Hi, we have a shot at a framework tender from the national food reserve. Its packing depots still stack cartons and open trays on pallets by hand, and they can't find the people any more. I want us to build a four-axis palletizing robot on its own stand, with a gripper that takes a whole layer at a time. With our other food customers, that makes about 400 a year.

It has to carry 185 kg at the flange, gripper included. A layer is up to 1.2 by 0.7 m, 190 mm high and 55 kg, and a make-up table pushes it across level. It must stay level all the way and land within ±1 mm every time. We need five layers a minute, onto pallets anywhere round the robot, up to 2.8 m from its turning axis, from a deck 150 mm off the floor to a stack of 1.8 m. If power or air fails, neither the arm nor the layer may drop. The depots have 400 V three-phase, 3 kW average for each robot, and air at 6 bar. Expect 0 to 40 °C and carton dust.

The stand goes over the empty-pallet conveyor, so keep a passage 1.2 m wide and 0.75 m high clear, and stay within 2.5 by 1.5 m on the floor. The site hoists lift 1.5 t. The tender asks for an ISO 9409-1-125-6-M10 flange, so that others can bid for tools, and the tool's cables must be changeable on site with hand tools. We're a foundry and machine shop: at this volume we can't carry dies for large parts, and we have one assembly bay with a crane.

# The design

**What the layer asks of the arm**

The gripper has to come out of the 185 kg. With 55 kg for the layer and some reserve, I allow it 120 kg, which leaves 65 kg. Two load cases govern:

- Arm stretched, at rest: weight on the shoulder.
- Horizontal acceleration of 0.5 g: the payload's centre lies 255 mm ahead of the wrist pivot and about 0.63 m under it, so the tilting moment is 185 × 9.81 × (0.255 + 0.5 × 0.63) = 1.03 kN m.

**Choosing the layout**

| Question | Chosen | Rejected, and why |
|---|---|---|
| Machine | jointed arm on a portal | gantry: it must span more than 5.6 m, and the floor allows 2.5 |
| Levelling | two parallelograms of rods | tilt motor at the wrist: it must hold 1.03 kN m, and its mass rides at the arm's end |
| Elbow drive | motor at the shoulder, crank and link | motor at the elbow: 90 kg of reducer, stator and rotor × 9.81 × 1.22 m adds 1.08 kN m to the shoulder |
| Shoulder weight | spring balancer | none: about 5.6 kN m at rest exceeds the motor's continuous 5.2 |
| Gripper | roller floor that runs out from under the layer | suction: no hold on open trays; side clamps: loose middle cartons can fall |

**Reach and levelling geometry**

The lower arm is 1220 mm and the forearm 1300 mm. The shoulder stands 390 mm ahead of the turning axis, and the flange 255 mm beyond the wrist. With the elbow held to 166°, the reach is 390 + 2501 + 255 = 3146 mm.

A parallelogram loses its grip when it folds flat. The rear pins lie 515 mm behind and 265 mm above their pivots, the front ones 505 mm ahead and 290 mm above. Over the whole travel they stay at least 17° from flat.

**What each axis needs and gets**

Motor torques are taken at the joint, with 85 % efficiency.

| Axis | Needs | Continuous / peak, kN m | Reducer, start and stop, kN m |
|---|---|---|---|
| J1, turn | 185 kg at 3.146 m is 1830 kg m², plus the arm | 5.1 / 14.3 | 15 |
| J2, lower arm | about 5.6 kN m, less 1.95 from the balancer | 5.2 / 14.5 | 15 |
| J3, forearm | payload 2.36 kN m with the forearm level, plus forearm and wrist | 5.2 / 14.5 | 15 |
| J4, flange | about 56 kg m² | 0.59 / 1.97 | 2.45 |

The balancer's two nested springs give (41 + 16) N/mm × 203 mm × 0.169 m = 1.95 kN m at full reach, and 2.1 with the lower arm level. Three equal main motors serve J1 to J3. J4 and the gripper's curtain each have a smaller one.

J1's hollow reducer passes the harness up its middle. A fixed stop would cost part of the full turn, so the turret's dog tips a lever over and meets its head 2.5° beyond 180°. The lever gives first in a crash and is then replaced.

**The elbow's link**

At full stretch the crank's lever is only 585 × sin 14° = 142 mm. Peak torque then puts 14.54 / 0.1415 = 103 kN into the drive link. The link is bowed, because a straight one would run into the crank's hub, which is 205 mm in radius. The passive pivots of arms, links and rods run on opposed tapered roller bearings behind seals and covers, for the dust.

**The roller floor**

Twenty-five carbon-fibre rollers hang between two hollow-pin chains. The sprocket's 950° moves them 838 mm. Between gate and back stop there are 796 mm, and 1476 mm between the side plates. The gate lifts 220 mm over the rollers to let a layer in. A bar at the back holds the layer while the floor runs out under it.

**Pieces, materials and processes**

At 400 a year, sand patterns pay and large dies don't.

| Pieces | Material | Process, and what it asks |
|---|---|---|
| Base, turret, lower arm, crank, links, balancer can | ductile iron | sand cast; draft, core windows, 3 mm to machine |
| Forearm, triangle, wrist housing, hood, motor shields | aluminium A356 | sand cast; light where mass rides far out |
| Arm and motor shafts, pins, tool flange and its rim | 42CrMo4 | turned; seats and seal tracks ground |
| J1 pinion, J4 gears | 16MnCr5 | hobbed, case-hardened |
| J1 centre gear | 42CrMo4 | hobbed from a tempered ring |
| Riser | S235 | sawn 140 mm square tube, welded |
| Covers, cable posts | S235 | laser cut, some bent |
| Gripper plates and beam | aluminium 6061-T6 and 5052-H32 | laser cut; the beam bent and welded |
| Idlers, chain rails | acetal | turned; sawn |
| Encoder covers | PA6-GF30 | injection moulded; small enough for a mould |

Reducers, bearings, seals, stators, rotors, brakes, fans, chains, rollers, gearbox, cylinder and sockets are bought.

**Cables that turn with the arm**

Fifteen lines rise through J1 and are laid without twist at mid travel. Those for wrist and tool follow the rear rod, pass through the hollow elbow shaft and end at J4's motor and at a panel on the wrist. The gripper's own lines plug in there and run through J4. J4 twists them, so they are wear parts.

**Assembly in one bay**

1. Weld the riser and bolt on its top plate.
2. Bolt J1's reducer, turret and base together from below, and set them on the riser.
3. Sling crank and lower arm between the turret's cheeks; reducers, plates and motors go in from outside.
4. Hang the balancer, then fit forearm, wrist, rods and triangle.
5. Build on the gripper, lay the harness, close the covers, fill with grease and zero the axes on gauge pins.

For service, a hatch under the base reaches J1's reducer screws.

**Check against the brief**

The model that follows still lacks the layer's guides called for below; it can't be released without them.

| Target | Verdict |
|---|---|
| 185 kg with gripper | met by the drives at full reach: J2 holds 5.6 − 1.95 = 3.65 kN m of its 5.2; open for the crank bearing in the corner below, where the controller limits the acceleration |
| Layer 1.2 × 0.7 m, 190 mm, 55 kg | met in size: 1.476 × 0.796 m, 210 mm, if the guides called for below fit into the play; open in weight: 65 kg less the guides, if the rest of the gripper keeps to its 120; weigh the first |
| 2.8 m, full turn | met: 3.146 m, ±180° |
| Deck at 150 mm to stack of 1.8 m | met at 2.8 m, within both arms' travel: the gripper reaches 745 mm under the flange, so the wrist lies from 846 mm under the shoulder to 804 mm over it, at most 2.32 m away of 2.50 |
| Level all the way | met in the geometry by equal rod and arm lengths; give under load to be tested |
| ±1 mm | missed by the gripper: a 1.2 × 0.7 m layer has 276 mm of play between the side plates and 96 mm between gate and back stop, and nothing centres it. It needs guides that take up both before the turn and stay closed without air; their drive and weight must be worked out, as only 10 kg are spare. The arm is to be tested; one arcminute at J1 is 0.9 mm at full reach |
| Five layers a minute | to be tested; I plan a cycle of about 10 s, with the turn limit below |
| Arm holds without power | met: J2's brake gives 40 N m × 171 = 6.8 kN m against 5.6; J3's is the same and has less to hold |
| Layer holds without power | met: the curtain's brake holds 12 N m × 5 / 0.0505 m = 1.19 kN at the chains, where layer and floor push with 0.34 at 0.5 g, and without current the valve keeps the gate shut |
| Layer holds without air | met with the turn limit below: the gate's lock holds 188 N m and sees 56 |
| 400 V; 3 kW average | voltage met; power to be tested |
| 6 bar air | met: the gate's 50 mm cylinder pulls 1.06 kN on at least 41 mm, so 43 N m, and the flap's weight asks 3.2 |
| 0 to 40 °C, dust | to be tested; the curtain's chains are open, and need covers if dust clogs or wears them |
| Passage 1.2 × 0.75 m | met: 1.67 m between foot plates, 1.4 m beside the air hose, 0.899 m under the studs |
| Floor 2.5 × 1.5 m | met: 2.19 × 1.30 m |
| Hoist 1.5 t | met: arm 1330 kg, riser 560 kg, lifted apart; weigh the first |
| ISO flange | met on bolt circle, threads, dowel hole, 80 mm recess and 160 mm rim. For its own screws the flange is 188 mm across, and tools that centre on the rim don't fit over that. The screws' heads reach in to 146 mm, so the rim is a ring 8 mm high, bonded on a 144 mm seat in front of them once they are tight |
| Tool cables by hand | met: plugs at both ends |
| 400 a year | met for the pieces by the choice of processes; open for the one bay: 250 days of 8 hours leave it 5 hours a robot. Which groups go to benches beside it must be worked out, and bay time tested |

Weak spots, and what each still asks:

- **Gate without air.** Its lock holds 2000 N × 0.094 m = 188 N m. A 55 kg layer in a full-speed turn at 2.8 m pushes with 957 N; if it bears on the flap's lower edge, that is 200 N m. With air the gate holds 299. The controller slows the arm when the pressure switch drops. In a turn under way that comes too late, so it holds every turn with a layer, with its start, its stop and any reaching out of the arm, to 0.5 g in all, at most 76°/s at 2.8 m: the lock then sees 55 × 0.5 × 9.81 × 0.209 = 56 N m. A turn of 135° takes 3 s instead of 1.5, with a peak of 135 × 1.57 / 3 = 71°/s. That lengthens the cycle from 8 s to about 10, for which five layers a minute allow 12.
- **Crank bearing.** I estimate 90 kN if all drives peak together in the lowest, furthest corner, against a static rating of 73.5 kN. The controller holds the acceleration there to 0.5 g. The load that this leaves, and that of a stop on the brakes, must be worked out before release; above 73.5 kN the joint needs a stronger bearing.
- **Payload.** The gripper takes two thirds of it. If it outgrows 130 kg with its guides, its plates and beam must be lightened.
- **Castings.** The first lower arm, crank, forearm and balancer bracket are to be sectioned for voids.

design.py (build123d, millimetres) builds the pieces and their assembly, and ends with product, the parts list, where each made piece names the folder of its shop programs. Its other words: bodies: what moves as one, the first standing still; joins: how the copies of a body hold; joints: a tree, each at 0 in the pose drawn; stops: copies that meet at the end of a range; loops: pins that close a linkage; couples: gears, screws, belts and cables; followers: pushed along until they touch; springs: their two ends; order: each copy with the way it comes from, and how far; show: about six seconds of the product at work; stands: false if it is held, hung or bolted down; mounted: what a wall, door or bench holds; pushed: stays until it is moved on; yearly: how many are made in a year; spec: the ratings, loads, sizes and flows of such a product; drives: what moves each axis; tools: tool points with their payload; harnesses: wires and cables with their ends, holds and runs, cut to length. Part 1 of 5:

FILE: design.py
"""Four-axis palletizing robot with two levelling parallelograms, on a portal riser, with a roller-curtain layer gripper.

Links are drawn in the arm's plane: X along the link, Y across it, Z along the pivots toward the robot's right.
"""
import math
from collections import defaultdict, namedtuple
from functools import cache
from types import SimpleNamespace

from build123d import *


# ---- Axes and pose
RISER_H, J2_H, J2_OUT = 1095, 805, 390
LOWER, FORE, TAIL, J4_OUT, J4_DROP = 1220, 1300, 585, 255, 159
REAR_PIN, FRONT_PIN = (-515, 265), (505, 290)  # short sides of the two levelling parallelograms
CELL_TURN, J1_POSE, LEAN, DROOP = -45, -135, 24.5, 33.5
J1_RANGE, J2_RANGE, J3_RANGE, J4_RANGE = (-180, 180), (-44, 100), (-126, 10), (-360, 360)

# ---- Castings and machining
STOCK, DRAFT, LEAD_IN, DRILL_POINT = 3, 1, 0.8, 140
PITCH = {3: 0.5, 4: 0.7, 5: 0.8, 6: 1, 8: 1.25, 10: 1.5, 12: 1.75, 16: 2, 20: 2.5, 24: 3}
TAP_DRILL = {3: 2.5, 4: 3.3, 5: 4.2, 6: 5, 8: 6.8, 10: 8.5, 12: 10.2, 16: 14, 20: 17.5, 24: 21}
CLEAR = {3: 3.4, 4: 4.5, 5: 5.5, 6: 6.6, 8: 9, 10: 11, 12: 13.5, 16: 17.5, 20: 22}
HEAD = {3: 5.5, 4: 7, 5: 8.5, 6: 10, 8: 13, 10: 16, 12: 18, 16: 24, 20: 30}  # ISO 4762
SINK = {6: 13.5, 8: 18, 10: 22.5, 12: 27}  # ISO 10642
PRESS, TIGHT, PLAY, SLIP, PILOT_PLAY = 0.05, 0.09, 0.04, 0.1, 0.16  # on the shaft's diameter; tight where steel or iron meets aluminium
SEAT, FLOAT = 0.012, 0.04  # a bearing ring's interference on a k5 shaft or in an N7 bore; the oversize of a G7 bore in which it slides

# ---- Base (Z up, connector box toward -X)
BASE_X, BASE_Y, FOOT_T, FOOT_RIB_H, DECK_H, DECK_T, BASE_WALL = 350, 305, 32, 62, 200, 32, 13
CONE_R, BOX_X, BOX_Y, DUCT_Y, DUCT_H = (298, 263), (-458, -365), 300, 170, 170
BASE_BOLTS = [(sx * x, sy * y) for x, y in ((235, 268), (290, 215)) for sx in (1, -1) for sy in (1, -1)]
PANEL, PANEL_Z, PANEL_T = (360, 150), 92, 4
PANEL_SCREWS = [(y, z) for y in (-168, 0, 168) for z in (-63, 63)]
STOP_X, STOP_RISE, STOP_SCREWS = -395, 20, [(x, y) for x in (-28, 28) for y in (-52, 52)]
PAD_Y, PAD_TAPS = BASE_Y + 8, [(x, z) for x in (-90, 90) for z in (45, 135)]  # M16 for the transport brackets or lifting rings by which the whole robot is lifted
ZERO_PIN, J1_ZERO = 8, (425, -177)  # gauge pins set each axis for zeroing its encoder; at J1 one drops through the dog into the stop block, at this radius and angle

# ---- J1 drive, heights above the base's foot
J1 = SimpleNamespace(case=520, pilot=440, pilot_h=15, case_z=(203, 250), body_z=305, carrier=360, hollow=114, case_r=242, case_turns=range(0, 360, 15), carrier_r=150, carrier_n=16,
                     module=3, teeth=(32, 128), gear_z=320, gear_t=25, gear_bore=160, gear_r=98, gear_n=8, gear_screw=8, hub=225, reducer=42, tube=110, tube_l=178, tube_wall=5, tube_r=67, tube_screw=6, seal=130)
J1_OFFSET = J1.module * sum(J1.teeth) / 2
J1_MOTOR_TURN = 105
TABLE_Y, TABLE_R, TABLE_T, DOME_R, DOME_Y, J1_PAD_Y = J1.case_z[1] - J2_H, 271, 30, 234, -430, -405

# ---- Shoulder, from the face of the link's hub outward
HUB_R, ARM_FACE, CRANK_FACE, HUB_GAP = 205, 170, -140, (-50, -46)
CHEEK_R, CHEEK_IN, CHEEK_OUT, PLATE_OUT, PLATE_PILOT = 245, 22, 118, 140, 400
RV = SimpleNamespace(flange=385, flange_t=30, pilot=336, pilot_h=12, carrier=290, length=110, case_r=180, case_n=16, carrier_r=128, face_ring=150, screw_seat=82, ratio=171)
PLATE_BOLT_R, PLATE_BOSS_R = 216, 188
CARRIER_ANGLES = [a for a in range(0, 360, 15) if a % 90 != 45]
WALL_Z, ANCHOR_Z, WALL_IN = CRANK_FACE - CHEEK_OUT, -270, -202
CRANK_BEARING = (90, 160, 30)  # 6218 C3, fast on the crank, is the arm's second support; its outer ring floats in the arm, 2 off the floor, so only the reducers locate the two links
CRANK_NOSE, ARM_BOSS_R = HUB_GAP[1] + CRANK_BEARING[2] - 1, 100  # the end of the crank's journal, and the boss round the bearing's seat
HUB_NECK, HUB_NECK_AT, HUB_LID, HUB_LID_Z = 224, (0, -20), (235, 4), 141  # a lid parts the reducer's grease from the hollow of the arm's hub
DRAIN_TURN, DRAIN_IN, FEED_R, FEED_SLOPE = 258.75, 20, 101, 18  # grease goes in at the shoulder plate, through the reducer and out at the hub
ZERO_TURNS = (-33.75, 11.25)  # where the zeroing gauges of J2 and J3 sit on the cheeks; that of J4 sits on the tool flange's dowel
BUFFER, OVERRUN, REAR_OVERRUN = (50, 20), 2, 1  # J2 and J3 meet their buffers this many degrees beyond the controller's limits, J2 sooner when it leans back
FRONT_LUG, REAR_LUG = [(120, -150, 8), (178, -256, 12), (275, -205, 20), (275, -150, 8)], [(318, -25, 10), (255, -20, 10), (235, -125, 10), (290, -140, 10)]
CRANK_LUG, CRANK_FLANK = [(32, 180, 8), (40, 268, 10), (-62, 262, 10), (-52, 180, 8)], [(-330, -60), (-42, -144)]
CRANK_MID, CRANK_LUG_T = -94, 42  # the lug stands on the crank's parting, beside the drive link, which passes it with the arm stretched
POCKET, POCKET_X, POCKET_Y, POCKET_SCREWS = (150, 100, 125, 8), (-185, -520), -460, (-35, 35)

# ---- Balancer
TRUNNION, CAN_Z, CAN_R, CAN_ENDS, CAN_WALL = (-648, 160), 125, 130, (-170, 385), 9
ARM_PIN, ARM_PIN_SEAT, BALANCER_BUSH, BALANCER_ROD, ROD_EYE = (20, 168), -30, (45, 50), 36, (40, 85)
TOWER_T, TRUNNION_SEAT, TRUNNION_FLANGE, TRUNNION_SCREW_R = 45, 52, 86, 34
TOWER_FACE = CAN_Z - CAN_R - 2 - TOWER_T
CAN_BOSS = 106  # from the axis to the inner face of each trunnion boss
CAN_FLAT, BUSH_FLANGE, TRUNNION_PLAY = CAN_R - 4, (58, 2.5), 0.5  # the pins' shoulders run on flanged bushes, which stand on milled flats
BRACKET_BOLTS = [(-275, 165), (-320, 165), (-275, 220), (-320, 220)]
BRACKET_DOWELS = [(-297.5, 161), (-297.5, 226)]
SPRINGS = {"outer": (22, 200, 10, 0), "inner": (14, 131, 15, 20)}  # wire, outside diameter, coils, shorter by; each works through 290 MPa in a pick, to 520 at full lean
SPRING_FREE, SPRING_FITTED, SPRING_SEAT, PISTON_T, CAN_SCREW_R = 557, 492, 360, 20, 117
ROD_GUIDE, ROD_BUSH_L, ROD_BUSH_PITCH = (64, 165), 40, 120  # a sleeve inside the inner spring holds two bushes, in which the rod carries the piston and the springs' ends

# ---- Pivots
SMALL_BEARING, LARGE_BEARING = (40, 68, 19), (65, 100, 23)  # 32008 X and 32013 X
SMALL_SEAL, LARGE_SEAL, RETAINER_SEAL, EYE_RIB, SHIM, NILOS = (50, 68, 7), (80, 100, 10), (80, 95, 8), 4, 1, 0.3
LINK_Z, LINK_W, FORK_GAP, FORK_W, FORK_R = -126, 58, 64, 120, 72
ROD_W, ROD_R, PIN_FLANGE, PIN_FLANGE_T, PIN_SCREW_R = 62, 52, 118, 10, 47
REAR_ROD_Z, FRONT_ROD_Z, LEVER_Z = -314, -241, -197
EAR_Z, FORE_HUB, FORE_EYE, WRIST_EAR_Z, TRIANGLE_Z = (110, 170), 103, 78, (85, 185), (-323, -182)
SHAFT_SEATS, SHAFT_SEAT_L, SHAFT_BORE, CAP_SPIGOT, CAP_T, CAP_SCREW_R = (68, 72), 46, 42, 10, 8, 62  # the right seat passes freely through the left bore
SHAFT_COLLAR, SHAFT_DOWEL_R, SHAFT_TURN = (98, 6), 43.5, 70  # a dowel in its collar clocks the elbow shaft's cable window
ARM_WALL, FORE_WALL, ARM_MID = 10, 10, 30

# ---- J4 drive, heights from the wrist pivot
J4 = SimpleNamespace(case=240, pilot=190, pilot_h=10, case_z=(-150, -80), body_z=-60, carrier=190, hollow=54, case_r=108, case_turns=[22.5 * (k - 2.5) for k in range(14)], carrier_r=82, carrier_n=16,
                     module=2, teeth=(50, 90), gear_z=-50, gear_t=20, gear_bore=80, gear_r=52, gear_n=6, gear_screw=6, hub=122, reducer=43, tube=50, tube_l=131, tube_wall=3, tube_r=34, tube_screw=4, seal=65)
J4_OFFSET = J4.module * sum(J4.teeth) / 2
WRIST_DECK_Y, J4_PAD_Y, FLANGE_T = -8, 9, 18
FLANGE_D = J4.carrier - 2  # the tool flange turns clear inside the mouth of the reducer's case
TOOL_R, TOOL_PILOT = 62.5, 80  # ISO 9409-1-125-6-M10
TOOL_RIM, RIM_SEAT, RIM_H = 160, 144, 8  # the standard's rim is a ring that covers the heads of the flange's own screws; its seat stands clear inside them

# ---- Servo motors, from the flange face to the rear: ends of flange, front shield, stator, rear shield, cover
MAIN = SimpleNamespace(name="Main", square=174, pilot=114.3, bolt_r=100, bolt=12, z=(20, 38, 125, 185, 258), shaft=(35, 79), key=(10, 8, 50), recess=(146, 10),
                       front=(40, 80, 18), rear=(30, 62, 16), seal=(40, 55, 7), rotor=(48, 95), brake=(25, 110, 40), tie_r=82, tie=8, amps=17, mm2=6, plug=40)
SMALL = SimpleNamespace(name="Small", square=130, pilot=110, bolt_r=72.5, bolt=8, z=(16, 30, 92, 140, 172), shaft=(24, 58), key=(8, 7, 36), recess=(106, 8),
                        front=(30, 62, 16), rear=(20, 47, 14), seal=(30, 42, 7), rotor=(36, 66), brake=(16, 76, 30), tie_r=61, tie=5, amps=6, mm2=1, plug=23)
PILOT_H, FAN_H, BOARD_D, BOARD_SCREW_R, STANDOFF = 5, 46, 64, 26, 12
GEAR_SHOULDER = PILOT_H + 2  # the gear on the shaft stands clear of the shield and its seal
BEARING_SPRING, MAGNET, MAGNET_SPIGOT, MAGNET_GAP = 1.5, (6, 3), (10, 3), 2.5  # the spring's fitted height; the gap is to the board's face
COVER_WALL, COVER_PROUD, GASKET_T, GASKET_GAP = 3, 1.5, 1.5, 1.2

# ---- Riser
TUBE, TUBE_WALL, TUBE_R, PORTAL_TOP, PORTAL_KNEE, PORTAL_Y, PORTAL_SHIFT = 140, 6, 12, 860, 175, 520, 55
TOP_PLATE, FOOT_PLATE, CROSS_X, BRACE_Z = (940, 1040, 32), (260, 260, 15), 430, 385
RISER_STUDS, BEAM_SLEEVE, WASHER_T = [(x, y) for x in (-300, 300) for y in (-490, 490)], (22, 30), 3
MANHOLE_R = 256  # through the top plate, a driver reaches all screws of the J1 reducer while the robot stands

# ---- Gripper (origin on the tool flange, Z up, rollers along Y)
HEAD_PLATE, HEAD_CORNER, HEAD_WAIST, HEAD_T, HEAD_DROP = 560, 90, (195, 75), 20, 125
BEAM_W, BEAM_FLAT, BEAM_END_Z, BEAM_BOTTOM, BEAM_T = 260, 240, -270, -370, 4
BACKING_BAR = (70, 460, 12)  # under each row of the beam's bolts, it carries the top sheet out to the web
SIDE_Y, SIDE_T, CHAIN_Y, CHAIN_W, CHAIN_H = 738, 12, 758, 16, 12  # ANSI 40 hollow-pin chain
IDLERS, IDLER_R = [(525, -665), (525, -270), (390, -450), (-70, -548), (-490, -665)], 55
TENSIONER, TAKE_UP, BACK_STOP, BACK_STOP_SLOT = IDLERS[3], 18, (360, -630), (320, 450)  # the tensioner takes up two pitches of chain
SPROCKET, SPROCKET_R, CURTAIN_SHAFT = (312, -325), 45, 25
CHAIN_PITCH, CHAIN_INSIDE, CHAIN_ROLL, IDLER_W, RIDGE_W = 12.7, 7.9, 7.9, 24.5, 7.2  # each idler's ridge runs between the chain's inner plates, under its rollers
ROLLER_D, ROLLER_PITCH, ROLLER_AXLE = 32, 3 * CHAIN_PITCH, 4
CLIP, CLIP_Y = (3.2, 7, 0.6), CHAIN_Y + CHAIN_W + 0.2  # DIN 6799 on both ends of each roller, which so ties the two chains together
CURTAIN_SHUT, CURTAIN_OPEN = -710, 240  # degrees of the sprocket, for 840 of travel
GEARBOX_L, GEARBOX_RISE, GEARBOX_RATIO = 180, 100, 5
GATE, GATE_PIN, GATE_SHAFT, CYLINDER_PIVOT, CYLINDER_Y = (-480, -470), (-540, -380), 30, (-60, -345), -788
GATE_BUSH, LEVER_T, LEVER_HUB = GATE_SHAFT + 4, 15, 25
CLEVIS = SimpleNamespace(pin=12, gap=12, square=24, throat=24, length=48, nose=14)  # ISO 8140 for M12 x 1.25
LEVER_TIP, LEVER_EYE = CLEVIS.gap - 0.4, 11  # the lever's tip is milled down to go into the clevis
LEVER_Y, LEVER_L = (LEVER_T - LEVER_TIP) / 2 - CYLINDER_Y, math.dist(GATE, GATE_PIN)
PIVOT_FOOT, PIVOT_JOURNAL = (32, 27), (16, 22)  # diameter, length: the cylinder's pivot stands on a broad foot, bolted through side plate and beam end
PIVOT_L = PIVOT_FOOT[1] + PIVOT_JOURNAL[1]


# ======================================================================== modelling helpers
Eye = namedtuple("Eye", "x y r")
Cut = namedtuple("Cut", "kind out spots d depth rim", defaults=(0, 0))
Turned = namedtuple("Turned", "outer inner cuts", defaults=(None, ()))
PX, NX, PY, NY, PZ, NZ = (1, 0, 0), (-1, 0, 0), (0, 1, 0), (0, -1, 0), (0, 0, 1), (0, 0, -1)
UPRIGHT = Plane(origin=(0, 0, 0), x_dir=PX, z_dir=PY)  # a plan view on a link: its Y is the link's -Z


def polar(r, angle):
    return r * math.cos(math.radians(angle)), r * math.sin(math.radians(angle))


def ring(r, count, z, at=(0, 0), start=0):
    return [(at[0] + x, at[1] + y, z) for x, y in (polar(r, start + 360 * k / count) for k in range(count))]


def flat_ring(r, count, y, at, start=0):
    """A bolt circle about a link's Y; at is (x, z)."""
    return [(x, y, z) for x, z, _ in ring(r, count, 0, at, start)]


def case_bolts(j, z):
    """The screws of a hollow reducer's case; at J4 there are none under the pinion."""
    return [(*polar(j.case_r, turn), z) for turn in j.case_turns]


def oblong(x0, y0, x1, y1, r=0):
    return [(x0, y0, r), (x1, y0, r), (x1, y1, r), (x0, y1, r)]


def clipped(x, y, corner, r=0):
    """A rectangle of half sizes x and y with its corners cut off."""
    half = [(x, corner - y), (x, y - corner), (x - corner, y), (corner - x, y)]
    return [(s * u, s * v, r) for s in (1, -1) for u, v in half]


def outline(marks, inset=0):
    """A face drawn anticlockwise through corners (x, y, radius) and round eyes; an eye of negative radius is a hollow."""
    lines = []
    for a, b in zip(marks, marks[1:] + marks[:1]):
        if len(marks) == 1:
            return Face(Wire.make_circle(a.r - inset, Plane((a.x, a.y, 0))))
        ra, rb = (m[2] if isinstance(m, Eye) else 0 for m in (a, b))
        turn = math.atan2(b[1] - a[1], b[0] - a[0]) - math.acos((ra - rb) / math.dist(a[:2], b[:2]))
        normal = Vector(math.cos(turn), math.sin(turn))
        lines.append((normal, normal.dot(Vector(a[:2])) + ra - inset))
    ends, edges = [], []
    for mark, (n, c), (m, d) in zip(marks, lines[-1:] + lines, lines):
        bend = n.cross(m).Z
        if isinstance(mark, Eye):
            r, centre = mark.r - inset, Vector(mark[:2])
        else:
            r = mark[2] and (max(mark[2] - inset, 1) if bend > 0 else min(-mark[2] - inset, -1))
            centre = Vector((c - r) * m.Y - (d - r) * n.Y, (d - r) * n.X - (c - r) * m.X) / bend
        ends.append((centre + n * r, centre + m * r))
        if r:
            edges.append(Edge.make_tangent_arc(ends[-1][0], Vector(-n.Y, n.X), ends[-1][1]))
        edges.append(len(ends))
    return Face(Wire([Edge.make_line(ends[e - 1][1], ends[e % len(ends)][0]) if isinstance(e, int) else e for e in edges]))


def slab(marks, z0, z1, edge=0, mid=None, inset=0, draft=DRAFT, on=Plane.XY):
    """An outline drawn from z0 to z1, with draft to both sides of the parting at mid; edge rounds both faces, or (lower, upper)."""
    mid = z0 if mid is None else min(max(mid, z0), z1)
    with BuildPart() as part:
        if draft:
            loft([Pos(0, 0, z) * outline(marks, inset + abs(z - mid) * math.tan(math.radians(draft))) for z in sorted({z0, mid, z1})], ruled=True)
        else:
            extrude(Pos(0, 0, z0) * outline(marks, inset), z1 - z0, dir=PZ)
        for r, k in zip(edge if isinstance(edge, tuple) else (edge, edge), (0, -1)):
            if r:
                fillet(part.faces().sort_by(Axis.Z)[k].edges(), r)
    return on * part.solid()


def sculpted(side, plan, edge, mid=0, inset=0):
    """A link's body from its side view (x, y) and its plan (x, z), rounded where the two meet. With inset: the room inside it."""
    low, high = min(m[1] for m in plan) - 5, max(m[1] for m in plan) + 5
    with BuildPart() as part:
        add(slab(side, low, high, mid=mid, inset=inset))
        extrude(Plane.XZ * outline(plan, inset), 1000, both=True, mode=Mode.INTERSECT)
        flanks, rims = (set(e for f in part.faces() if (abs(f.normal_at().Z) > 0.1) == flank for e in f.edges()) for flank in (True, False))
        fillet([e for e in part.edges() if e in flanks and e in rims], edge - inset)
    return part.solid()


def blend(part, r):
    """Fillets the seam that the last feature made."""
    fillet(part.edges(Select.NEW), r)


def half_section(points):
    return Face(Wire.make_polygon([(r, 0, z) for r, z in points]))


def steps(*lands, chamfer=0.5, inside=False):
    """One side of a turned section as (r, z), from lands (diameter, from z, to z); edges that stand out are chamfered."""
    way, points = -1 if inside else 1, []
    for k, (d, z0, z1) in enumerate(lands):
        first, last = (chamfer * (d > 0 and (not 0 <= j < len(lands) or way * (d - lands[j][0]) > 2 * chamfer)) for j in (k - 1, k + 1))
        points += [(d / 2 - way * first, z0), (d / 2, z0 + first), (d / 2, z1 - last), (d / 2 - way * last, z1)]
    return list(dict.fromkeys(points))


def spin(outer, inner=None):
    """Revolves a turned section about Z; both sides run from low z to high z."""
    inner = inner or [(0, outer[0][1]), (0, outer[-1][1])]
    revolve(half_section(list(dict.fromkeys(outer + inner[::-1]))), Axis.Z)


def rod(d, z0, z1, at=(0, 0), on=Plane.XY):
    return on * Solid.make_cylinder(d / 2, z1 - z0, Plane((*at, z0)))


def tap_sizes(cut):
    """Core drill and pitch of a thread; a fine pitch stands in the cut's rim."""
    return (cut.d - cut.rim, cut.rim) if cut.rim else (TAP_DRILL[cut.d], PITCH[cut.d])


def hole_section(cut):
    """What a cut takes away as (r, z), with z = 0 on the face."""
    r, z, above = cut.d / 2, -cut.depth, STOCK + 1
    tip = lambda radius, depth: [(radius, depth), (0, depth - radius / math.tan(math.radians((DRILL_POINT if cut.d <= 25 and cut.kind != "ream" else 118) / 2)))]
    if cut.kind in ("plane", "face", "spot"):
        return [(0, cut.depth or above), (r, cut.depth or above), (r, 0), (0, 0)]
    if cut.kind == "spigot":
        return [(r - LEAD_IN, 0), (cut.rim / 2, 0), (cut.rim / 2, z), (r, z), (r, -LEAD_IN)]
    if cut.kind == "bore":
        lead = cut.rim or LEAD_IN
        return [(0, 0), (r + lead, 0), (r, -lead), (r, z), (0, z)]
    if cut.kind in ("pocket", "counterbore"):
        return [(0, above), (r, above), (r, z), (0, z)]
    if cut.kind == "tap":
        core, pitch = tap_sizes(cut)
        return [(0, above), (r, above), (r, z), (core / 2, z), *tip(core / 2, z - 3 * pitch)]
    mouth = [(cut.rim / 2, above), (cut.rim / 2, 0), (r, r - cut.rim / 2)] if cut.rim else [(r, above)]
    return [(0, above), *mouth, *tip(r, z)]


def machine(cuts):
    """Faces, bores, drills and taps the part that is being built."""
    for cut in cuts:
        if cut.kind == "slot":  # along Z or Y, with its length in the rim
            with BuildSketch(Plane(cut.spots[0], x_dir=PY if cut.out == PZ else PZ, z_dir=cut.out)) as slot:
                SlotOverall(cut.rim, cut.d)
            extrude(slot.sketch, -cut.depth, mode=Mode.SUBTRACT)
            continue
        tool = Solid.revolve(half_section(hole_section(cut)), 360, Axis.Z)
        add([Plane(spot, z_dir=cut.out) * tool for spot in cut.spots], mode=Mode.SUBTRACT)


def both_sides(kind, spots, z, d, depth=0, rim=0, mid=0):
    return [Cut(kind, (0, 0, s), [(x, y, mid + s * z) for x, y, *_ in spots], d, depth, rim) for s in (1, -1)]


def on_flank(a, b, x, z):
    """The point at x on the straight flank from corner a to corner b, and the way out of it."""
    along = (Vector(b[:2]) - Vector(a[:2])).normalized()
    return (x, a[1] + (x - a[0]) * along.Y / along.X, z), (along.Y, -along.X, 0)


def buffer_for(lug, x, z, turn):
    """Where a buffer stands, and which way, that the lug's first flank meets flat at x when its link has turned so far."""
    spot, out = (Vector(v).rotate(Axis.Z, turn) for v in on_flank(*lug[:2], x, z))
    return tuple(round(v, 1) for v in spot + out * BUFFER[1]), tuple(-out)


def window(x, z, length, width, y0, y1, r=None):
    """An oval opening through a link's front or back."""
    return slab(oblong(x - length / 2, -z - width / 2, x + length / 2, -z + width / 2, r or width / 2 - 1), y0, y1, draft=0, on=UPRIGHT)


def radial(kind, r, angle, z, d, depth, rim=0):
    """A hole in a round rim, toward its axis."""
    return Cut(kind, (*polar(1, angle), 0), [(*polar(r, angle), z)], d, depth, rim)


def pin_seat(at, z, depth):
    """The face, bore and six threads for a flanged pivot pin that comes from the left."""
    return [Cut("spot", NZ, [(*at, z)], 156), Cut("bore", NZ, [(*at, z)], SMALL_SEAL[0], depth), Cut("tap", NZ, ring(PIN_SCREW_R, 6, z, at), 8, 18)]


# ======================================================================== base
BASE_CLAMPS, DECK_CLAMPS = [(x, y) for x in (-170, 170) for y in (-285, 285)], ring(124, 4, DECK_H + STOCK, start=45)  # holes for holding on the machine
BASE_POST, EARTH_STUD = (-205, 56, DECK_H - DECK_T), (-400, -125, DUCT_H - 22)
BASE_CUTS = [Cut("plane", NZ, [(0, 0, 0)], 1200), Cut("face", PZ, [(0, 0, DECK_H)], 2 * CONE_R[1] + 4), Cut("bore", PZ, [(0, 0, DECK_H)], J1.carrier, 6),
             Cut("drill", NZ, [(x, y, 0) for x, y in BASE_BOLTS], 24, FOOT_T), Cut("spot", PZ, [(x, y, FOOT_T - 3) for x, y in BASE_BOLTS], 44),
             Cut("drill", PZ, ring(J1.carrier_r, J1.carrier_n, DECK_H - 6), CLEAR[16], DECK_T - 4),
             Cut("counterbore", NZ, ring(J1.carrier_r, J1.carrier_n, DECK_H - DECK_T), 26, 2),
             Cut("drill", PZ, ring(J1.case_r, 2, DECK_H), HEAD[12] + 4, DECK_T + 10),  # each screw of the reducer's case comes over these as J1 turns
             Cut("spot", PZ, [(STOP_X, 0, DUCT_H)], 184), Cut("tap", PZ, [(STOP_X + x, y, DUCT_H) for x, y in STOP_SCREWS], 16, 27),
             *(Cut("tap", (0, s, 0), [(x, s * round(PAD_Y - (z + STOCK) * math.tan(math.radians(DRAFT)), 1), z) for x, z in PAD_TAPS], 16, 26) for s in (1, -1)),
             Cut("tap", NX, [(BOX_X[0], y, PANEL_Z + z) for y, z in PANEL_SCREWS], 6, 18),
             Cut("tap", NZ, [(BASE_POST[0], BASE_POST[1] + dy, BASE_POST[2]) for dy in (-12, 12)] + [EARTH_STUD], 6, 14),
             Cut("drill", PZ, [(x, y, FOOT_T) for x, y in BASE_CLAMPS] + DECK_CLAMPS, 6.6, FOOT_T + STOCK + 1)]


@cache
def base_room():
    with BuildPart() as room:
        add(slab([Eye(0, 0, CONE_R[0] - BASE_WALL + 7)], -STOCK, DECK_H - DECK_T, (0, 12), draft=12))
        add(slab(oblong(BOX_X[0] + 12, BASE_WALL - DUCT_Y, 0, DUCT_Y - BASE_WALL, 20), -STOCK, DUCT_H - 22, (0, 8), draft=1.5))
        add(slab([Eye(0, 0, 110)], DECK_H - DECK_T - 1, DECK_H + STOCK, draft=3))
    return room.solid()


@cache
def base_casting():
    with BuildPart() as part:
        add(slab(clipped(BASE_X, BASE_Y, 40, 20), -STOCK, FOOT_T, (0, 5)))
        add(slab([Eye(0, 0, CONE_R[0] + 1)], FOOT_T - 5, DECK_H + STOCK, (0, 5), draft=12))
        blend(part, 8)
        add(slab(oblong(-115, -PAD_Y, 115, PAD_Y, 12), -STOCK, 165, (0, 6)))  # pads for transport brackets
        add(slab(oblong(BOX_X[0] + 8, -DUCT_Y, 0, DUCT_Y, 15), -STOCK, DUCT_H - 1, (0, 8)))
        for y0, y1 in ((-BOX_Y, -95), (95, BOX_Y)):
            add(slab(oblong(BOX_X[0] + 2, y0, BOX_X[1], y1, 14), -STOCK, DECK_H - 4, (0, 6)))
        add(slab(oblong(STOP_X - 45, -80, STOP_X + 45, 80, 14), DUCT_H - 10, DUCT_H + STOCK, draft=3))
        add(slab([(-170, 20, 0), (170, 20, 0), (130, FOOT_RIB_H, 30), (-130, FOOT_RIB_H, 30)], 200, BASE_X - 3, (0, 5), draft=0, on=Plane.YZ))
        add(slab(oblong(-PANEL[0] / 2 - 4, -STOCK, PANEL[0] / 2 + 4, PANEL_Z + PANEL[1] / 2 + 2), BOX_X[0], BOX_X[0] + 14, draft=0, on=Plane.YZ))
        add(base_room(), mode=Mode.SUBTRACT)
        for y0, y1 in ((BASE_WALL - BOX_Y, -DUCT_Y - 12), (DUCT_Y + 12, BOX_Y - BASE_WALL)):
            add(slab(oblong(BOX_X[0] + BASE_WALL, y0, BOX_X[1] - 12, y1, 16), -STOCK, DECK_H - 18, (0, 6), draft=1.5), mode=Mode.SUBTRACT)
        for y0, y1, half in ((-148, 148, 47), (45, 105, 57)):  # the opening behind the connector plate, higher for the power socket's screws
            add(slab(oblong(y0, PANEL_Z - half, y1, PANEL_Z + half, 8), BOX_X[0] - 1, BOX_X[0] + 22, draft=0, on=Plane.YZ), mode=Mode.SUBTRACT)
        add(slab(oblong(BASE_X - 25, -20, BASE_X + 20, 20, 6), -STOCK, 18, draft=3), mode=Mode.SUBTRACT)  # pry notch
    return part.solid()


def make_base():
    with BuildPart() as part:
        add(base_casting())
        machine(BASE_CUTS)
    return part.part


# ======================================================================== turret (origin on J2)
J1_AT = (-J2_OUT, 0)
J1_MOTOR_AT = (polar(J1_OFFSET, J1_MOTOR_TURN)[0] - J2_OUT, polar(J1_OFFSET, J1_MOTOR_TURN)[1])
RIGHT_Z = ARM_FACE + CHEEK_OUT
CHIN = [(-135, TABLE_Y + 12, 0), (-100, -395, 40)]
CHIN_CUT = [(0, -ARM_FACE - 6, 50), (90, -ARM_FACE - 6, 0), (90, 44, 0), (0, 44, 15)]  # a long radius where the right cheek's load enters the chin
LEFT_WALL = [(-598, -518, 15), (-100, -518, 12), CHIN[1], Eye(0, 0, CHEEK_R - 2), (-165, 202, 60), (-322, 200, 30), Eye(*REAR_PIN, 95), (-585, 100, 100), (-572, -370, 40)]
RIGHT_WALL = [(-335, TABLE_Y + 12, 0), *CHIN, Eye(0, 0, CHEEK_R - 2), (-240, -200, 200), (-335, -400, 60)]
WALL_WINDOW = [(-431, -261, 15), (-252, -255, 15), (-250, -167, 30), (-347, -7, 25), (-427, -7, 15)]
REAR_WALL = [(-560, 256, 8), (-620, 256, 60), (-700, 225, 40), (-720, 150, 60), (-720, 9, 14), (-620, 9, 8), (-620, 29, 8), (-705, 29, 14), (-705, 150, 45), (-688, 213, 25), (-560, 232, 8)]
LINK_SLOT_W, LINK_SLOT_Y, LINK_SLOT_R = 72, -150, 30  # the drive link dips into the rear wall with the arm back and the forearm raised
J2_BUFFERS = [*(buffer_for(FRONT_LUG, 160, z, 90 - J2_RANGE[1] - OVERRUN) for z in (42, 98)), buffer_for(REAR_LUG, 286, 216, 90 - J2_RANGE[0] + REAR_OVERRUN)]
J3_BUFFERS = [buffer_for(CRANK_LUG, 37.5, CRANK_MID + CRANK_LUG_T / 2, J3_RANGE[0] - OVERRUN), buffer_for(CRANK_FLANK, -237, -97, J3_RANGE[1] + OVERRUN)]
GUARD_POSTS, GUARD_Z = [(-450, -60), (-520, -250), (-205, -295)], WALL_Z - 61
TURRET_PORTS, TURRET_POST = [(-J2_OUT + x, DOME_Y - 5, z) for x, z in ((-150, 90), (-100, -140))], (-J2_OUT - 122, DOME_Y - 5, 0)
TABLE_CLAMPS = [(polar(261, a)[0] - J2_OUT, polar(261, a)[1]) for a in (142.5, 172.5)]  # holes for holding on the machine
WALL_CLAMPS, RIGHT_POST = [(-500, -100), (-400, -340), (-400, 100), (-280, -20)], (-200, -330, RIGHT_Z - 60)  # holes for holding on the machine
TURRET_CUTS = [
    Cut("face", NY, [(-J2_OUT, TABLE_Y, 0)], 2 * TABLE_R + 10), Cut("bore", NY, [(-J2_OUT, TABLE_Y, 0)], J1.pilot, J1.pilot_h + 1),
    Cut("tap", NY, [(x - J2_OUT, y, -z) for x, z, y in case_bolts(J1, TABLE_Y)], 12, 26),
    Cut("spot", PY, [(-J2_OUT, DOME_Y, 0)], 180), Cut("bore", PY, [(-J2_OUT, DOME_Y, 0)], J1.tube + 2, 22, 3.3), Cut("tap", PY, flat_ring(J1.tube_r, 4, DOME_Y, J1_AT, 45), J1.tube_screw, 10),
    Cut("plane", PY, [(J1_MOTOR_AT[0], J1_PAD_Y, J1_MOTOR_AT[1])], 232), Cut("bore", PY, [(J1_MOTOR_AT[0], J1_PAD_Y, J1_MOTOR_AT[1])], MAIN.pilot, 12, 3.3),
    Cut("tap", PY, flat_ring(MAIN.bolt_r, 4, J1_PAD_Y, J1_MOTOR_AT, 45), MAIN.bolt, 24),
    *(cut for out, z in ((NZ, WALL_Z), (PZ, RIGHT_Z)) for cut in (
        Cut("spot", out, [(0, 0, z)], 2 * CHEEK_R + 4), Cut("bore", out, [(0, 0, z)], PLATE_PILOT, 16), Cut("tap", out, ring(PLATE_BOLT_R, 12, z, start=15), 16, 32))),
    Cut("drill", NZ, [(x, y, WALL_Z) for x, y in WALL_CLAMPS], 6.6, WALL_IN - WALL_Z + 1),
    *pin_seat(REAR_PIN, ANCHOR_Z, WALL_IN - ANCHOR_Z + 2),
    Cut("spot", NZ, [(*TRUNNION, TOWER_FACE)], TRUNNION_FLANGE - 2), Cut("bore", NZ, [(*TRUNNION, TOWER_FACE)], TRUNNION_SEAT, TOWER_T + 2),
    Cut("tap", NZ, ring(TRUNNION_SCREW_R, 4, TOWER_FACE, TRUNNION), 6, 14), Cut("ream", PZ, [(x, y, RIGHT_Z) for x, y in BRACKET_DOWELS], 10, 16),
    Cut("spot", PZ, [(-298, 192, RIGHT_Z)], 150), Cut("tap", PZ, [(x, y, RIGHT_Z) for x, y in BRACKET_BOLTS], 16, 42),
    Cut("tap", NZ, [(x + dx, POCKET_Y, WALL_Z + 1) for x in POCKET_X for dx in POCKET_SCREWS], 16, 26), Cut("tap", NZ, [(x, y, WALL_Z + 1) for x, y in GUARD_POSTS], 6, 12),
    *(Cut("tap", out, [spot], 10, 16) for spot, out in J2_BUFFERS + J3_BUFFERS),
    Cut("tap", PY, TURRET_PORTS, 10, 18, 1), Cut("tap", PY, [(TURRET_POST[0] + dx, *TURRET_POST[1:]) for dx in (-12, 12)], 6, 8),
    Cut("tap", PZ, [(RIGHT_POST[0], RIGHT_POST[1] + dy, RIGHT_POST[2]) for dy in (-12, 12)], 6, 14),
    Cut("ream", PY, [(J1_ZERO[0] - J2_OUT, TABLE_Y + 21, 0)], ZERO_PIN, 21),
    *(radial("ream", CHEEK_R, turn, z, ZERO_PIN, 12) for turn, z in zip(ZERO_TURNS, (ARM_FACE + CHEEK_IN + 18, CRANK_FACE - CHEEK_IN - 18))),
    Cut("drill", PY, [(x, TABLE_Y + TABLE_T, z) for x, z in TABLE_CLAMPS], 6.6, TABLE_T + STOCK)]


def buffer_face(spot, out):
    return Plane((*spot[:2], 0), x_dir=out, z_dir=PZ)


def buffer_block(spot, out, z0, z1, back):
    """A cast block whose face carries a buffer."""
    return buffer_face(spot, out) * slab(oblong(-back, -32, 0, 32, 6), z0, z1, 4, draft=0)


@cache
def turret_room():
    # the J1 gear case
    motor = (J1_MOTOR_AT[0], -J1_MOTOR_AT[1])
    with BuildPart() as room:
        add(slab([Eye(*J1_AT, J1.pilot / 2 - STOCK)], TABLE_Y - STOCK, DOME_Y - 20, (0, 8), draft=0, on=UPRIGHT))
        add(rod(MAIN.pilot - 2 * STOCK, J1.gear_z - J2_H - 12, J1_PAD_Y + STOCK, motor, UPRIGHT))
    return room.solid()


@cache
def turret_casting():
    x, y = J1_MOTOR_AT[0], -J1_MOTOR_AT[1]
    tower = CAN_Z - CAN_R - 2
    with BuildPart() as wall:
        add(slab(LEFT_WALL, WALL_Z + 1, WALL_IN, 7, mid=WALL_IN))
        add(slab(WALL_WINDOW, WALL_Z - 5, WALL_IN + 5), mode=Mode.SUBTRACT)
        blend(wall, 5)
        add(slab([(-560, 35, 15), (-325, 35, 15), (-325, 160, 20), (-410, 250, 12), (-455, 160, 70), (-560, 140, 15)], WALL_Z - 5, WALL_Z + 17, (0, 6), draft=8), mode=Mode.SUBTRACT)
        for pocket in ([(-552, -395, 15), (-135, -395, 30), (10, -280, 12), (-452, -282, 20), (-452, 12, 15), (-552, 12, 15)], [(-325, 15, 20), (-255, -110, 12), (-268, 20, 200), (-205, 178, 12), (-305, 178, 15)]):
            add(slab(pocket, WALL_Z + 16, WALL_IN + 5, (6, 0), mid=WALL_IN + 5, draft=3), mode=Mode.SUBTRACT)
        split(bisect_by=UPRIGHT.offset(REAR_PIN[1] + 91), keep=Keep.BOTTOM)  # a flat to stand on
    with BuildPart() as part:
        add(slab([Eye(*J1_AT, TABLE_R)], TABLE_Y - STOCK, TABLE_Y + TABLE_T, (0, 5), on=UPRIGHT))
        add(slab([Eye(*J1_AT, DOME_R)], TABLE_Y + 20, DOME_Y - 5, (0, 18), on=UPRIGHT))
        add(slab([Eye(*J1_AT, 84)], DOME_Y - 10, DOME_Y + STOCK, draft=5, on=UPRIGHT))
        add(slab([Eye(x, y, 74)], TABLE_Y + 22, J1_PAD_Y - 10, (14, 0), draft=0, on=UPRIGHT))
        add(slab([(x + u, y + v, r) for u, v, r in clipped(87, 87, 14, 6)], J1_PAD_Y - 36, J1_PAD_Y + STOCK, (4, 0), draft=0, on=UPRIGHT))
        add(wall.solid())
        add(slab([Eye(*REAR_PIN, 76)], ANCHOR_Z - STOCK, WALL_Z + 5, mid=WALL_Z + 5, draft=5))
        add(slab([Eye(0, 0, CHEEK_R)], WALL_Z - STOCK, CRANK_FACE - CHEEK_IN, (0, 8), mid=WALL_IN))
        add(slab(RIGHT_WALL, ARM_FACE + CHEEK_IN + 4, RIGHT_Z - 60, 7))
        add(slab([Eye(0, 0, CHEEK_R)], ARM_FACE + CHEEK_IN, RIGHT_Z + STOCK, (8, 0), draft=0))
        add(slab([(-345, 135, 15), (-200, 60, 10), (150, 180, 10), (50, 282, 120), (-210, 270, 200), (-345, 252, 15)], RIGHT_Z - 30, RIGHT_Z - 1, 6))  # ear for the balancer bracket
        add(slab(oblong(-340, 145, -252, 241, 10), RIGHT_Z - 10, RIGHT_Z + STOCK))
        add(slab([(-167, TABLE_Y + 14, 0), (-138, TABLE_Y + 14, 0), (-103, -393, 40), (150, -208, 6), (139, -194, 6), (-116, -380, 20), (-180, -425, 10), (-180, -445, 0), (-167, -445, 0)],
                 WALL_IN - 10, ARM_FACE + CHEEK_IN + 14, draft=0))  # chin between the cheeks
        loft([UPRIGHT * Pos(dx, 0, h) * outline(REAR_WALL) for dx, h in ((70, TABLE_Y + 24), (0, -345), (0, 100))], ruled=True)
        add(slab(oblong(LINK_SLOT_Y, LINK_Z - LINK_SLOT_W / 2, 150, LINK_Z + LINK_SLOT_W / 2, LINK_SLOT_R), -730, -690, draft=0, on=Plane.YZ), mode=Mode.SUBTRACT)
        add(slab([(-716, 40, 10), (-612, 40, 10), Eye(*TRUNNION, 58)], tower - TOWER_T + 1, tower, 6, draft=0))
        add(rod(TRUNNION_FLANGE - 4, TOWER_FACE - STOCK, tower - 10, TRUNNION))
        add(slab([(-150, -55, 0), (-20, -21, 40), (50, -18, 8), (50, 18, 8), (-20, 21, 40), (-150, 55, 0)], TABLE_Y + 1, TABLE_Y + 21, draft=0, on=UPRIGHT))  # dog for the J1 stop
        add(slab([(-135, TABLE_Y + 10, 0), (-60, TABLE_Y + 10, 0), (-78, -455, 15), (-115, -420, 0)], -12, 12, draft=0))
        add(buffer_block(*J2_BUFFERS[0], 12, 138, 110))
        add(buffer_block(*J2_BUFFERS[2], 190, 270, 42))
        add(buffer_block(*J3_BUFFERS[0], -102, -44, 70))
        add(buffer_block(*J3_BUFFERS[1], WALL_IN - 10, -65, 60))
        add(buffer_face(*J2_BUFFERS[0]) * slab(CHIN_CUT, -40, 60, draft=0, on=UPRIGHT), mode=Mode.SUBTRACT)  # room for the arm at full lean
        add(rod(PLATE_PILOT - 2 * STOCK, WALL_Z - 10, RIGHT_Z + 10), mode=Mode.SUBTRACT)
        add([slab([Eye(0, 0, CHEEK_R - 20)], *z, 8, draft=0) for z in ((WALL_Z + 46, CRANK_FACE), (ARM_FACE, RIGHT_Z - 46))], mode=Mode.SUBTRACT)
        add(turret_room(), mode=Mode.SUBTRACT)
    return part.solid()


def make_turret():
    with BuildPart() as part:
        add(turret_casting())
        machine(TURRET_CUTS)
    return part.part


# ======================================================================== lower arm
ARM_SIDE = [Eye(0, 0, HUB_R - 2), (250, -194, 600), (790, -186, 600), (1090, -130, 300), Eye(LOWER, 0, 98), (1050, 84, 900), (750, 60, 1500), (450, 56, 600), (190, 105, 50)]
ARM_PLAN = [(-230, -36, 0), (215, -36, 80), (505, -85, 200), (775, -85, 80), (925, -167, 80), (1340, -167, 0), (1340, 167, 0), (925, 167, 200), (775, 145, 200), (330, 145, 200), (215, 160, 200), (-230, 160, 0)]
ARM_FORK = [(1090, -50, 40), (940, -230, 8), (1400, -230, 8), (1400, 160, 8), (830, 160, 8), (1090, 0, 40)]
ARM_WINDOWS, ARM_WINDOW = [(350, -1), (540, -1), (730, -1), (520, 1), (705, 1)], (120, 62)
ARM_BUFFERS = [on_flank(*ARM_SIDE[2:4], 875, z) for z in (-25, 55)] + [on_flank(*ARM_SIDE[5:7], 905, 0), on_flank(ARM_FORK[5], ARM_FORK[4], 1010, 0)]
ARM_CLAMPS, ARM_LUG = [(400, -100), (740, -66), (1000, -40)], (275, -75, 240)  # holes for holding on the machine


def hub_drain(out, z, reach=0):
    """The plug's thread and the passage from the room behind a shoulder reducer."""
    return [radial(kind, HUB_R - 0.3, DRAIN_TURN, z - out[2] * DRAIN_IN, *size) for kind, *size in (("tap", 10, 10, 1), ("drill", 8, reach))]


def hub_seat(out, z):
    """The face, pilot and threads for the case of a shoulder reducer."""
    return [Cut("spot", out, [(0, 0, z)], 2 * HUB_R + 6), Cut("bore", out, [(0, 0, z)], RV.pilot, RV.pilot_h + 1), Cut("tap", out, ring(RV.case_r, RV.case_n, z), 12, 28)]


ARM_CUTS = [*hub_seat(PZ, ARM_FACE), Cut("spot", PZ, [ARM_LUG], 100), Cut("spot", NZ, [(0, 0, HUB_GAP[1])], 2 * ARM_BOSS_R + 10), Cut("bore", NZ, [(0, 0, HUB_GAP[1])], CRANK_BEARING[1] + FLOAT, CRANK_BEARING[2] + 2),
            Cut("bore", NZ, [(*ARM_PIN, -36)], BALANCER_BUSH[0], 145), Cut("counterbore", NZ, [(*ARM_PIN, -36)], 54, ARM_PIN_SEAT + 36),
            Cut("pocket", PZ, [(*HUB_NECK_AT, ARM_FACE - RV.pilot_h - 1)], HUB_LID[0] + 1, ARM_FACE - RV.pilot_h - 1 - HUB_LID_Z),
            *both_sides("face", [(LOWER, 0)], EAR_Z[1], 180), *both_sides("bore", [(LOWER, 0)], EAR_Z[1], LARGE_BEARING[1], EAR_Z[1] - EAR_Z[0] + 2),
            *both_sides("tap", ring(CAP_SCREW_R, 6, 0, (LOWER, 0)), EAR_Z[1], 6, 15), *(Cut("tap", out, [spot], 10, 16) for spot, out in ARM_BUFFERS),
            *hub_drain(PZ, ARM_FACE, 72), radial("ream", HUB_R - 0.5, ZERO_TURNS[0] - 90, ARM_FACE - 12, ZERO_PIN, 12),  # in line with the cheek's with the arm upright
            *both_sides("drill", ARM_CLAMPS[:2], 115, 6.6, 32, mid=ARM_MID), *both_sides("drill", ARM_CLAMPS[2:], 167, 6.6, ARM_WALL + 2)]


def arm_windows(reach):
    return [window(x, ARM_MID, *ARM_WINDOW, *sorted((-66, -66 + way * reach))) for x, way in ARM_WINDOWS]


@cache
def arm_rooms():
    """The hollow of the beam, the hollow of the hub, the slot for the balancer's rod, and the fork."""
    with BuildPart() as beam:
        add(sculpted(ARM_SIDE, ARM_PLAN, 24, ARM_MID, ARM_WALL))
        add(slab([(120, -230, 0), (915, -230, 0), (1072, -42, 25), (1072, -10, 25), (850, 125, 0), (150, 125, 0), (225, 0, 200)], -200, 200, draft=0), mode=Mode.INTERSECT)
        add(slab(oblong(100, -4, 540, 200, 40), -120, -36, (0, 20), draft=0), mode=Mode.SUBTRACT)
    with BuildPart() as hub:
        add(slab([Eye(0, 0, 187), (175, 75, 25), (140, 118, 25), (20, 108, 100), (-180, 72, 25)], 0, ARM_FACE - 39, (0, 8), inset=1, draft=0))
        add(slab([Eye(0, 0, 187)], -4, CAN_Z - 33, 8, draft=0))
        add(slab([Eye(*ARM_PIN, 29), (ARM_PIN[0] + 27, 205, 0), (ARM_PIN[0] - 19, 205, 0)], -5, CAN_Z, draft=0), mode=Mode.SUBTRACT)  # boss for the balancer's pin
        add([rod(HUB_NECK, 0, ARM_FACE, HUB_NECK_AT), rod(RV.pilot - 2 * STOCK, ARM_FACE - RV.pilot_h - 2, ARM_FACE + STOCK)])
    slot = slab([(-230, 85, 0), (20, 124, 60), (230, 200, 0), (230, 260, 0), (-230, 260, 0)], CAN_Z - 21, CAN_Z + 21, draft=0)
    return beam.solid(), hub.solid(), slot, slab(ARM_FORK, -EAR_Z[0], EAR_Z[0], 6, draft=0)

@cache
def lower_arm_casting():
    with BuildPart() as part:
        add(sculpted(ARM_SIDE, ARM_PLAN, 24, ARM_MID))
        add(slab([(215, 8, 40), (490, 8, 70), (560, 200, 40), (215, 200, 40)], -130, -47, (0, 22), draft=3), mode=Mode.SUBTRACT)  # scoop for the crank
        add(slab([Eye(0, 0, HUB_R)], 130, ARM_FACE + STOCK))
        add(slab([Eye(0, 0, ARM_BOSS_R)], HUB_GAP[1] - STOCK, -30, mid=-30, draft=5))
        add(slab([Eye(LOWER, 0, 88)], -EAR_Z[1] - STOCK, EAR_Z[1] + STOCK, mid=ARM_MID))
        add(slab(FRONT_LUG, 5, 135, 6, mid=ARM_MID))  # lug for the forward stop
        add(slab(REAR_LUG, 130, ARM_LUG[2] + STOCK, (0, 6)))  # lug for the rearward stop
        add([*arm_rooms(), *arm_windows(160), rod(LARGE_BEARING[1] - 2 * STOCK, -200, 200, (LOWER, 0))], mode=Mode.SUBTRACT)
        add(slab([Eye(0, 0, CRANK_BEARING[1] / 2 - 2 * STOCK)], HUB_GAP[1] - STOCK, HUB_GAP[1] + CRANK_BEARING[2] + 3, (0, 2), draft=3), mode=Mode.SUBTRACT)
    return part.solid()


def make_lower_arm():
    with BuildPart() as part:
        add(lower_arm_casting())
        machine(ARM_CUTS)
    return part.part


# ======================================================================== crank and drive link
FORK_Z = (LINK_Z - FORK_W / 2, LINK_Z + FORK_W / 2)
FORK_CUTS = [*pin_seat((-TAIL, 0), FORK_Z[0], FORK_W + STOCK + 1), Cut("spot", PZ, [(-TAIL, 0, FORK_Z[1])], 100)]
CRANK_THROAT, TAIL_THROAT = (95, 325), (80, 255)  # both ends of a fork's sloping floor, from its pin; the crank's clears the link with the arm stretched
CRANK_WEB = (-110, -94)  # close behind the reducer, for a small grease room
CRANK_CLAMPS = [(-255, 0), (-385, -8), (0, 228)]  # holes for holding on the machine
CRANK_CUTS = [*hub_seat(NZ, CRANK_FACE), *FORK_CUTS, Cut("spot", PZ, [(0, 0, CRANK_NOSE)], 120), Cut("spigot", PZ, [(0, 0, CRANK_NOSE)], CRANK_BEARING[0], CRANK_NOSE - HUB_GAP[1], 132),
              *hub_drain(NZ, CRANK_FACE, 52), radial("ream", HUB_R - 0.5, ZERO_TURNS[1], CRANK_FACE + 12, ZERO_PIN, 12),  # in line with the cheek's with the forearm level
              Cut("drill", NZ, [(x, y, -180) for x, y in CRANK_CLAMPS[:2]], 6.6, 72), Cut("drill", PZ, [(*CRANK_CLAMPS[2], CRANK_MID + CRANK_LUG_T)], 6.6, CRANK_LUG_T + 2)]


def fork_gap(way, throat):
    """The room for the drive link's eye, which leaves toward way in Y."""
    near, far = (x - TAIL for x in throat)
    marks = [(-TAIL - 120, -150, 0), (near, -150, 0), (near, -25, 60), (far, 100, 0), (far, 130, 0), (-TAIL - 120, 130, 0)]
    return slab([(x, way * y, r) for x, y, r in marks][::way], LINK_Z - FORK_GAP / 2, LINK_Z + FORK_GAP / 2, draft=0)


def fork_pads():
    return [slab([Eye(-TAIL, 0, 62)], FORK_Z[0] - STOCK, FORK_Z[0] + 14, mid=FORK_Z[0] + 14, draft=3), slab([Eye(-TAIL, 0, 44)], FORK_Z[1] - 10, FORK_Z[1] + STOCK, draft=3)]


@cache
def crank_casting():
    side = [Eye(0, 0, 150), (-330, 60, 400), (-450, 56, 200), Eye(-TAIL, 0, FORK_R), (-450, -56, 200), (*CRANK_FLANK[0], 400)]
    plan = [(-700, FORK_Z[0] + 1, 0), (-410, FORK_Z[0] + 1, 100), (-222, CRANK_FACE + 3, 100), (200, CRANK_FACE + 3, 0), (200, -53, 0), (-280, -53, 300), (-440, FORK_Z[1] - 1, 300), (-700, FORK_Z[1] - 1, 0)]
    pocket = [(-422, -44, 15), (-205, -70, 15), (-205, 70, 15), (-324, 48, 30), (-422, -6, 15)]
    with BuildPart() as part:
        add(sculpted(side, plan, 9, CRANK_MID))
        add(slab([Eye(0, 0, HUB_R)], CRANK_FACE - STOCK, HUB_GAP[0], (0, 10), mid=CRANK_MID))
        add(slab(CRANK_LUG, CRANK_MID, CRANK_MID + CRANK_LUG_T, (0, 3)))  # lug for the J3 stop
        add(fork_pads())
        add(slab([Eye(0, 0, 160)], CRANK_FACE - STOCK, CRANK_WEB[0], (0, 4), draft=3), mode=Mode.SUBTRACT)
        add(slab([Eye(0, 0, 158)], CRANK_WEB[1], HUB_GAP[0] + 1, (10, 0), mid=HUB_GAP[0] + 1, draft=3), mode=Mode.SUBTRACT)
        add(slab(pocket, -112, -45, (8, 0), mid=-45, draft=3), mode=Mode.SUBTRACT)
        add(fork_gap(1, CRANK_THROAT), mode=Mode.SUBTRACT)
        add(slab([Eye(0, 0, 54)], CRANK_WEB[1] - 1, CRANK_NOSE + STOCK, draft=2))
        blend(part, 4)
        add(slab([Eye(0, 0, 32)], CRANK_WEB[0], CRANK_NOSE - 19, (0, 10), draft=3), mode=Mode.SUBTRACT)
    return part.solid()


def make_crank():
    with BuildPart() as part:
        add(crank_casting())
        machine(CRANK_CUTS)
    return part.part


def eye_cuts(length, width):
    """Both eyes of a link: two bearing seats each, with a rib between them."""
    eyes = [(0, 0), (length, 0)]
    return [*both_sides("spot", eyes, width / 2, 124), *both_sides("bore", eyes, width / 2, SMALL_BEARING[1], (width - EYE_RIB) / 2),
            Cut("pocket", PZ, [(x, y, EYE_RIB / 2) for x, y in eyes], 62, EYE_RIB + 1)]


LINK_WEB, LINK_BOSSES, LINK_CLAMPS = -12, [(485, 168), (635, 168)], [(130, 45), (LOWER - 130, 45)]  # holes for holding on the machine
LINK_CUTS = [*eye_cuts(LOWER, LINK_W), Cut("drill", NZ, [(x, y, -32) for x, y in LINK_BOSSES + LINK_CLAMPS], 6.6, 26)]


@cache
def drive_link_casting():
    side = [Eye(0, 0, 60), (500, 88, 400), (LOWER - 500, 88, 400), Eye(LOWER, 0, 60), (LOWER - 500, 236, 300), (500, 236, 300)]
    with BuildPart() as part:
        add(slab(side, -28, 28, 7, mid=LINK_WEB))
        for way, x0 in ((1, 0), (-1, LOWER)):
            pocket = [(105, -10, 14), (495, 106, 300), (600, 106, 14), (600, 218, 14), (503, 218, 200), (78, 70, 14)]
            add(slab([(x0 + way * x, y, r) for x, y, r in pocket][::way], LINK_WEB, 30, (6, 0), mid=30, draft=3), mode=Mode.SUBTRACT)
        for x in (0, LOWER):
            add(slab([Eye(x, 0, 50)], -LINK_W / 2 - STOCK, LINK_W / 2 + STOCK, mid=LINK_WEB))
        for x, y in LINK_BOSSES:
            add(slab([Eye(x, y, 20)], -32, -24, (2, 0), mid=-24, draft=8))
    return part.solid()


def make_drive_link():
    with BuildPart() as part:
        add(drive_link_casting())
        machine(LINK_CUTS)
    return part.part


# ======================================================================== levelling rods
ROD_COVER_SCREWS = [(x, y) for x in (390, 830) for y in (-24, 24)]
REAR_ROD_CLAMPS, FRONT_ROD_CLAMPS = [(130, 0), (LOWER - 130, 0)], [(130, 0), (FORE - 130, 0)]  # holes for holding on the machine
REAR_ROD_CUTS = [*eye_cuts(LOWER, ROD_W), Cut("tap", NZ, [(x, y, -30) for x, y in ROD_COVER_SCREWS], 4, 10), Cut("drill", PZ, [(x, y, 12) for x, y in REAR_ROD_CLAMPS], 6.6, 16)]
FRONT_ROD_CUTS = [*eye_cuts(FORE, ROD_W), Cut("drill", PZ, [(x, y, 7) for x, y in FRONT_ROD_CLAMPS], 6.6, 16)]


def rod_eyes(length):
    return [slab([Eye(x, 0, ROD_R)], -ROD_W / 2 - STOCK, ROD_W / 2 + STOCK, mid=0) for x in (0, length)]


@cache
def rear_rod_casting():
    with BuildPart() as part:
        add(slab(oblong(0, -31, LOWER, 31, 8), -30, 12, 2, mid=0))
        add(rod_eyes(LOWER))
        add(slab(oblong(85, -18, LOWER - 85, 18, 16), -35, 0, (0, 6), draft=2), mode=Mode.SUBTRACT)  # cable channel
    return part.solid()


def make_rear_rod():
    with BuildPart() as part:
        add(rear_rod_casting())
        machine(REAR_ROD_CUTS)
    return part.part


@cache
def front_rod_casting():
    with BuildPart() as part:
        add(slab(oblong(0, -22, FORE, 22, 8), -20, 20, 4, mid=0))
        add(rod_eyes(FORE))
        blend(part, 8)
        groove = oblong(95, -12, FORE - 95, 12, 11)
        add([slab(groove, -22, -7, (0, 4), draft=5), slab(groove, 7, 22, (4, 0), mid=22, draft=5)], mode=Mode.SUBTRACT)
    return part.solid()


def make_front_rod():
    with BuildPart() as part:
        add(front_rod_casting())
        machine(FRONT_ROD_CUTS)
    return part.part


# ======================================================================== forearm (origin on the elbow)
FORE_SIDE = [Eye(0, 0, 105), (190, 112, 150), (620, 18, 1500), (1140, -74, 500), Eye(FORE, 0, 72), (1110, 68, 400), (410, 292, 300), (-130, 294, 100), (-500, 82, 200), Eye(-TAIL, 0, FORK_R),
             (-350, 25, 200), (-125, 40, 60)]
FORE_PLAN = [(-700, FORK_Z[0] + 1, 0), (-450, FORK_Z[0] + 1, 120), (-135, -100, 120), (300, -100, 1500), (1000, -66, 1500), (1400, -66, 0), (1400, 66, 0), (1000, 66, 1500), (300, 100, 1500),
             (-135, 100, 120), (-480, FORK_Z[1] - 1, 120), (-700, FORK_Z[1] - 1, 0)]
FORE_WINDOWS, FORE_WINDOW = [(480, 150, -1), (720, 90, -1), (940, 40, -1), (720, 90, 1), (940, 40, 1), (1160, 0, 1)], (100, 46)  # core openings
HATCH, HATCH_SCREWS = (-70, 112, 130, 268), [(x, y) for x in (-58, 118) for y in (124, 256)]  # on the right side
FORE_CLAMPS = [(200, 215), (1030, -15)]  # holes for holding on the machine
FORE_POST, FORE_TIE = (80, 190, FORE_WALL - 100), (940, 84)  # where the harness is tied
HUMP_WINDOW, FORE_PAD_H = (-205, -26, 80, 46), 8  # x, z, length, width
FORE_PADS = [([tuple(Vector(spot) + Vector(out) * FORE_PAD_H + Vector(0, 0, z)) for z in (-24, 24)], out)  # two pads on the back for a tool's hoses, their threads closed by screws
             for spot, out in (on_flank(*FORE_SIDE[5:7], x, 0) for x in (600, 1050))]
FORE_CUTS = [*FORK_CUTS, *both_sides("spot", [(0, 0)], FORE_HUB, 130), *both_sides("spot", [(FORE, 0)], FORE_EYE, 130),
             *(Cut("bore", out, [(x, 0, out[2] * z)], d, SHAFT_SEAT_L) for x, z in ((0, FORE_HUB), (FORE, FORE_EYE)) for out, d in zip((PZ, NZ), SHAFT_SEATS)),
             Cut("ream", NZ, [(*polar(SHAFT_DOWEL_R, SHAFT_TURN), -FORE_HUB)], 5, 12), *(Cut("tap", out, spots, 8, 12) for spots, out in FORE_PADS),
             Cut("tap", PZ, [(x, y, 100) for x, y in HATCH_SCREWS], 6, 12), Cut("tap", NZ, [(FORE_POST[0], FORE_POST[1] + dy, -100) for dy in (-12, 12)], 6, 12),
             Cut("drill", PZ, [(FORE_TIE[0], FORE_TIE[1] + dy, 69) for dy in (-11, 11)], 7, FORE_WALL + 2),
             *both_sides("drill", FORE_CLAMPS[:1], 100, 6.6, FORE_WALL + 2), *both_sides("drill", FORE_CLAMPS[1:], 66, 6.6, FORE_WALL + 2)]


def fore_windows(reach):
    return [window(x, 0, *FORE_WINDOW, *sorted((y, y + way * reach))) for x, y, way in FORE_WINDOWS] + [window(-160, 0, 80, 60, 110 - reach, 110, 20), window(*HUMP_WINDOW, 180, 180 + reach)]
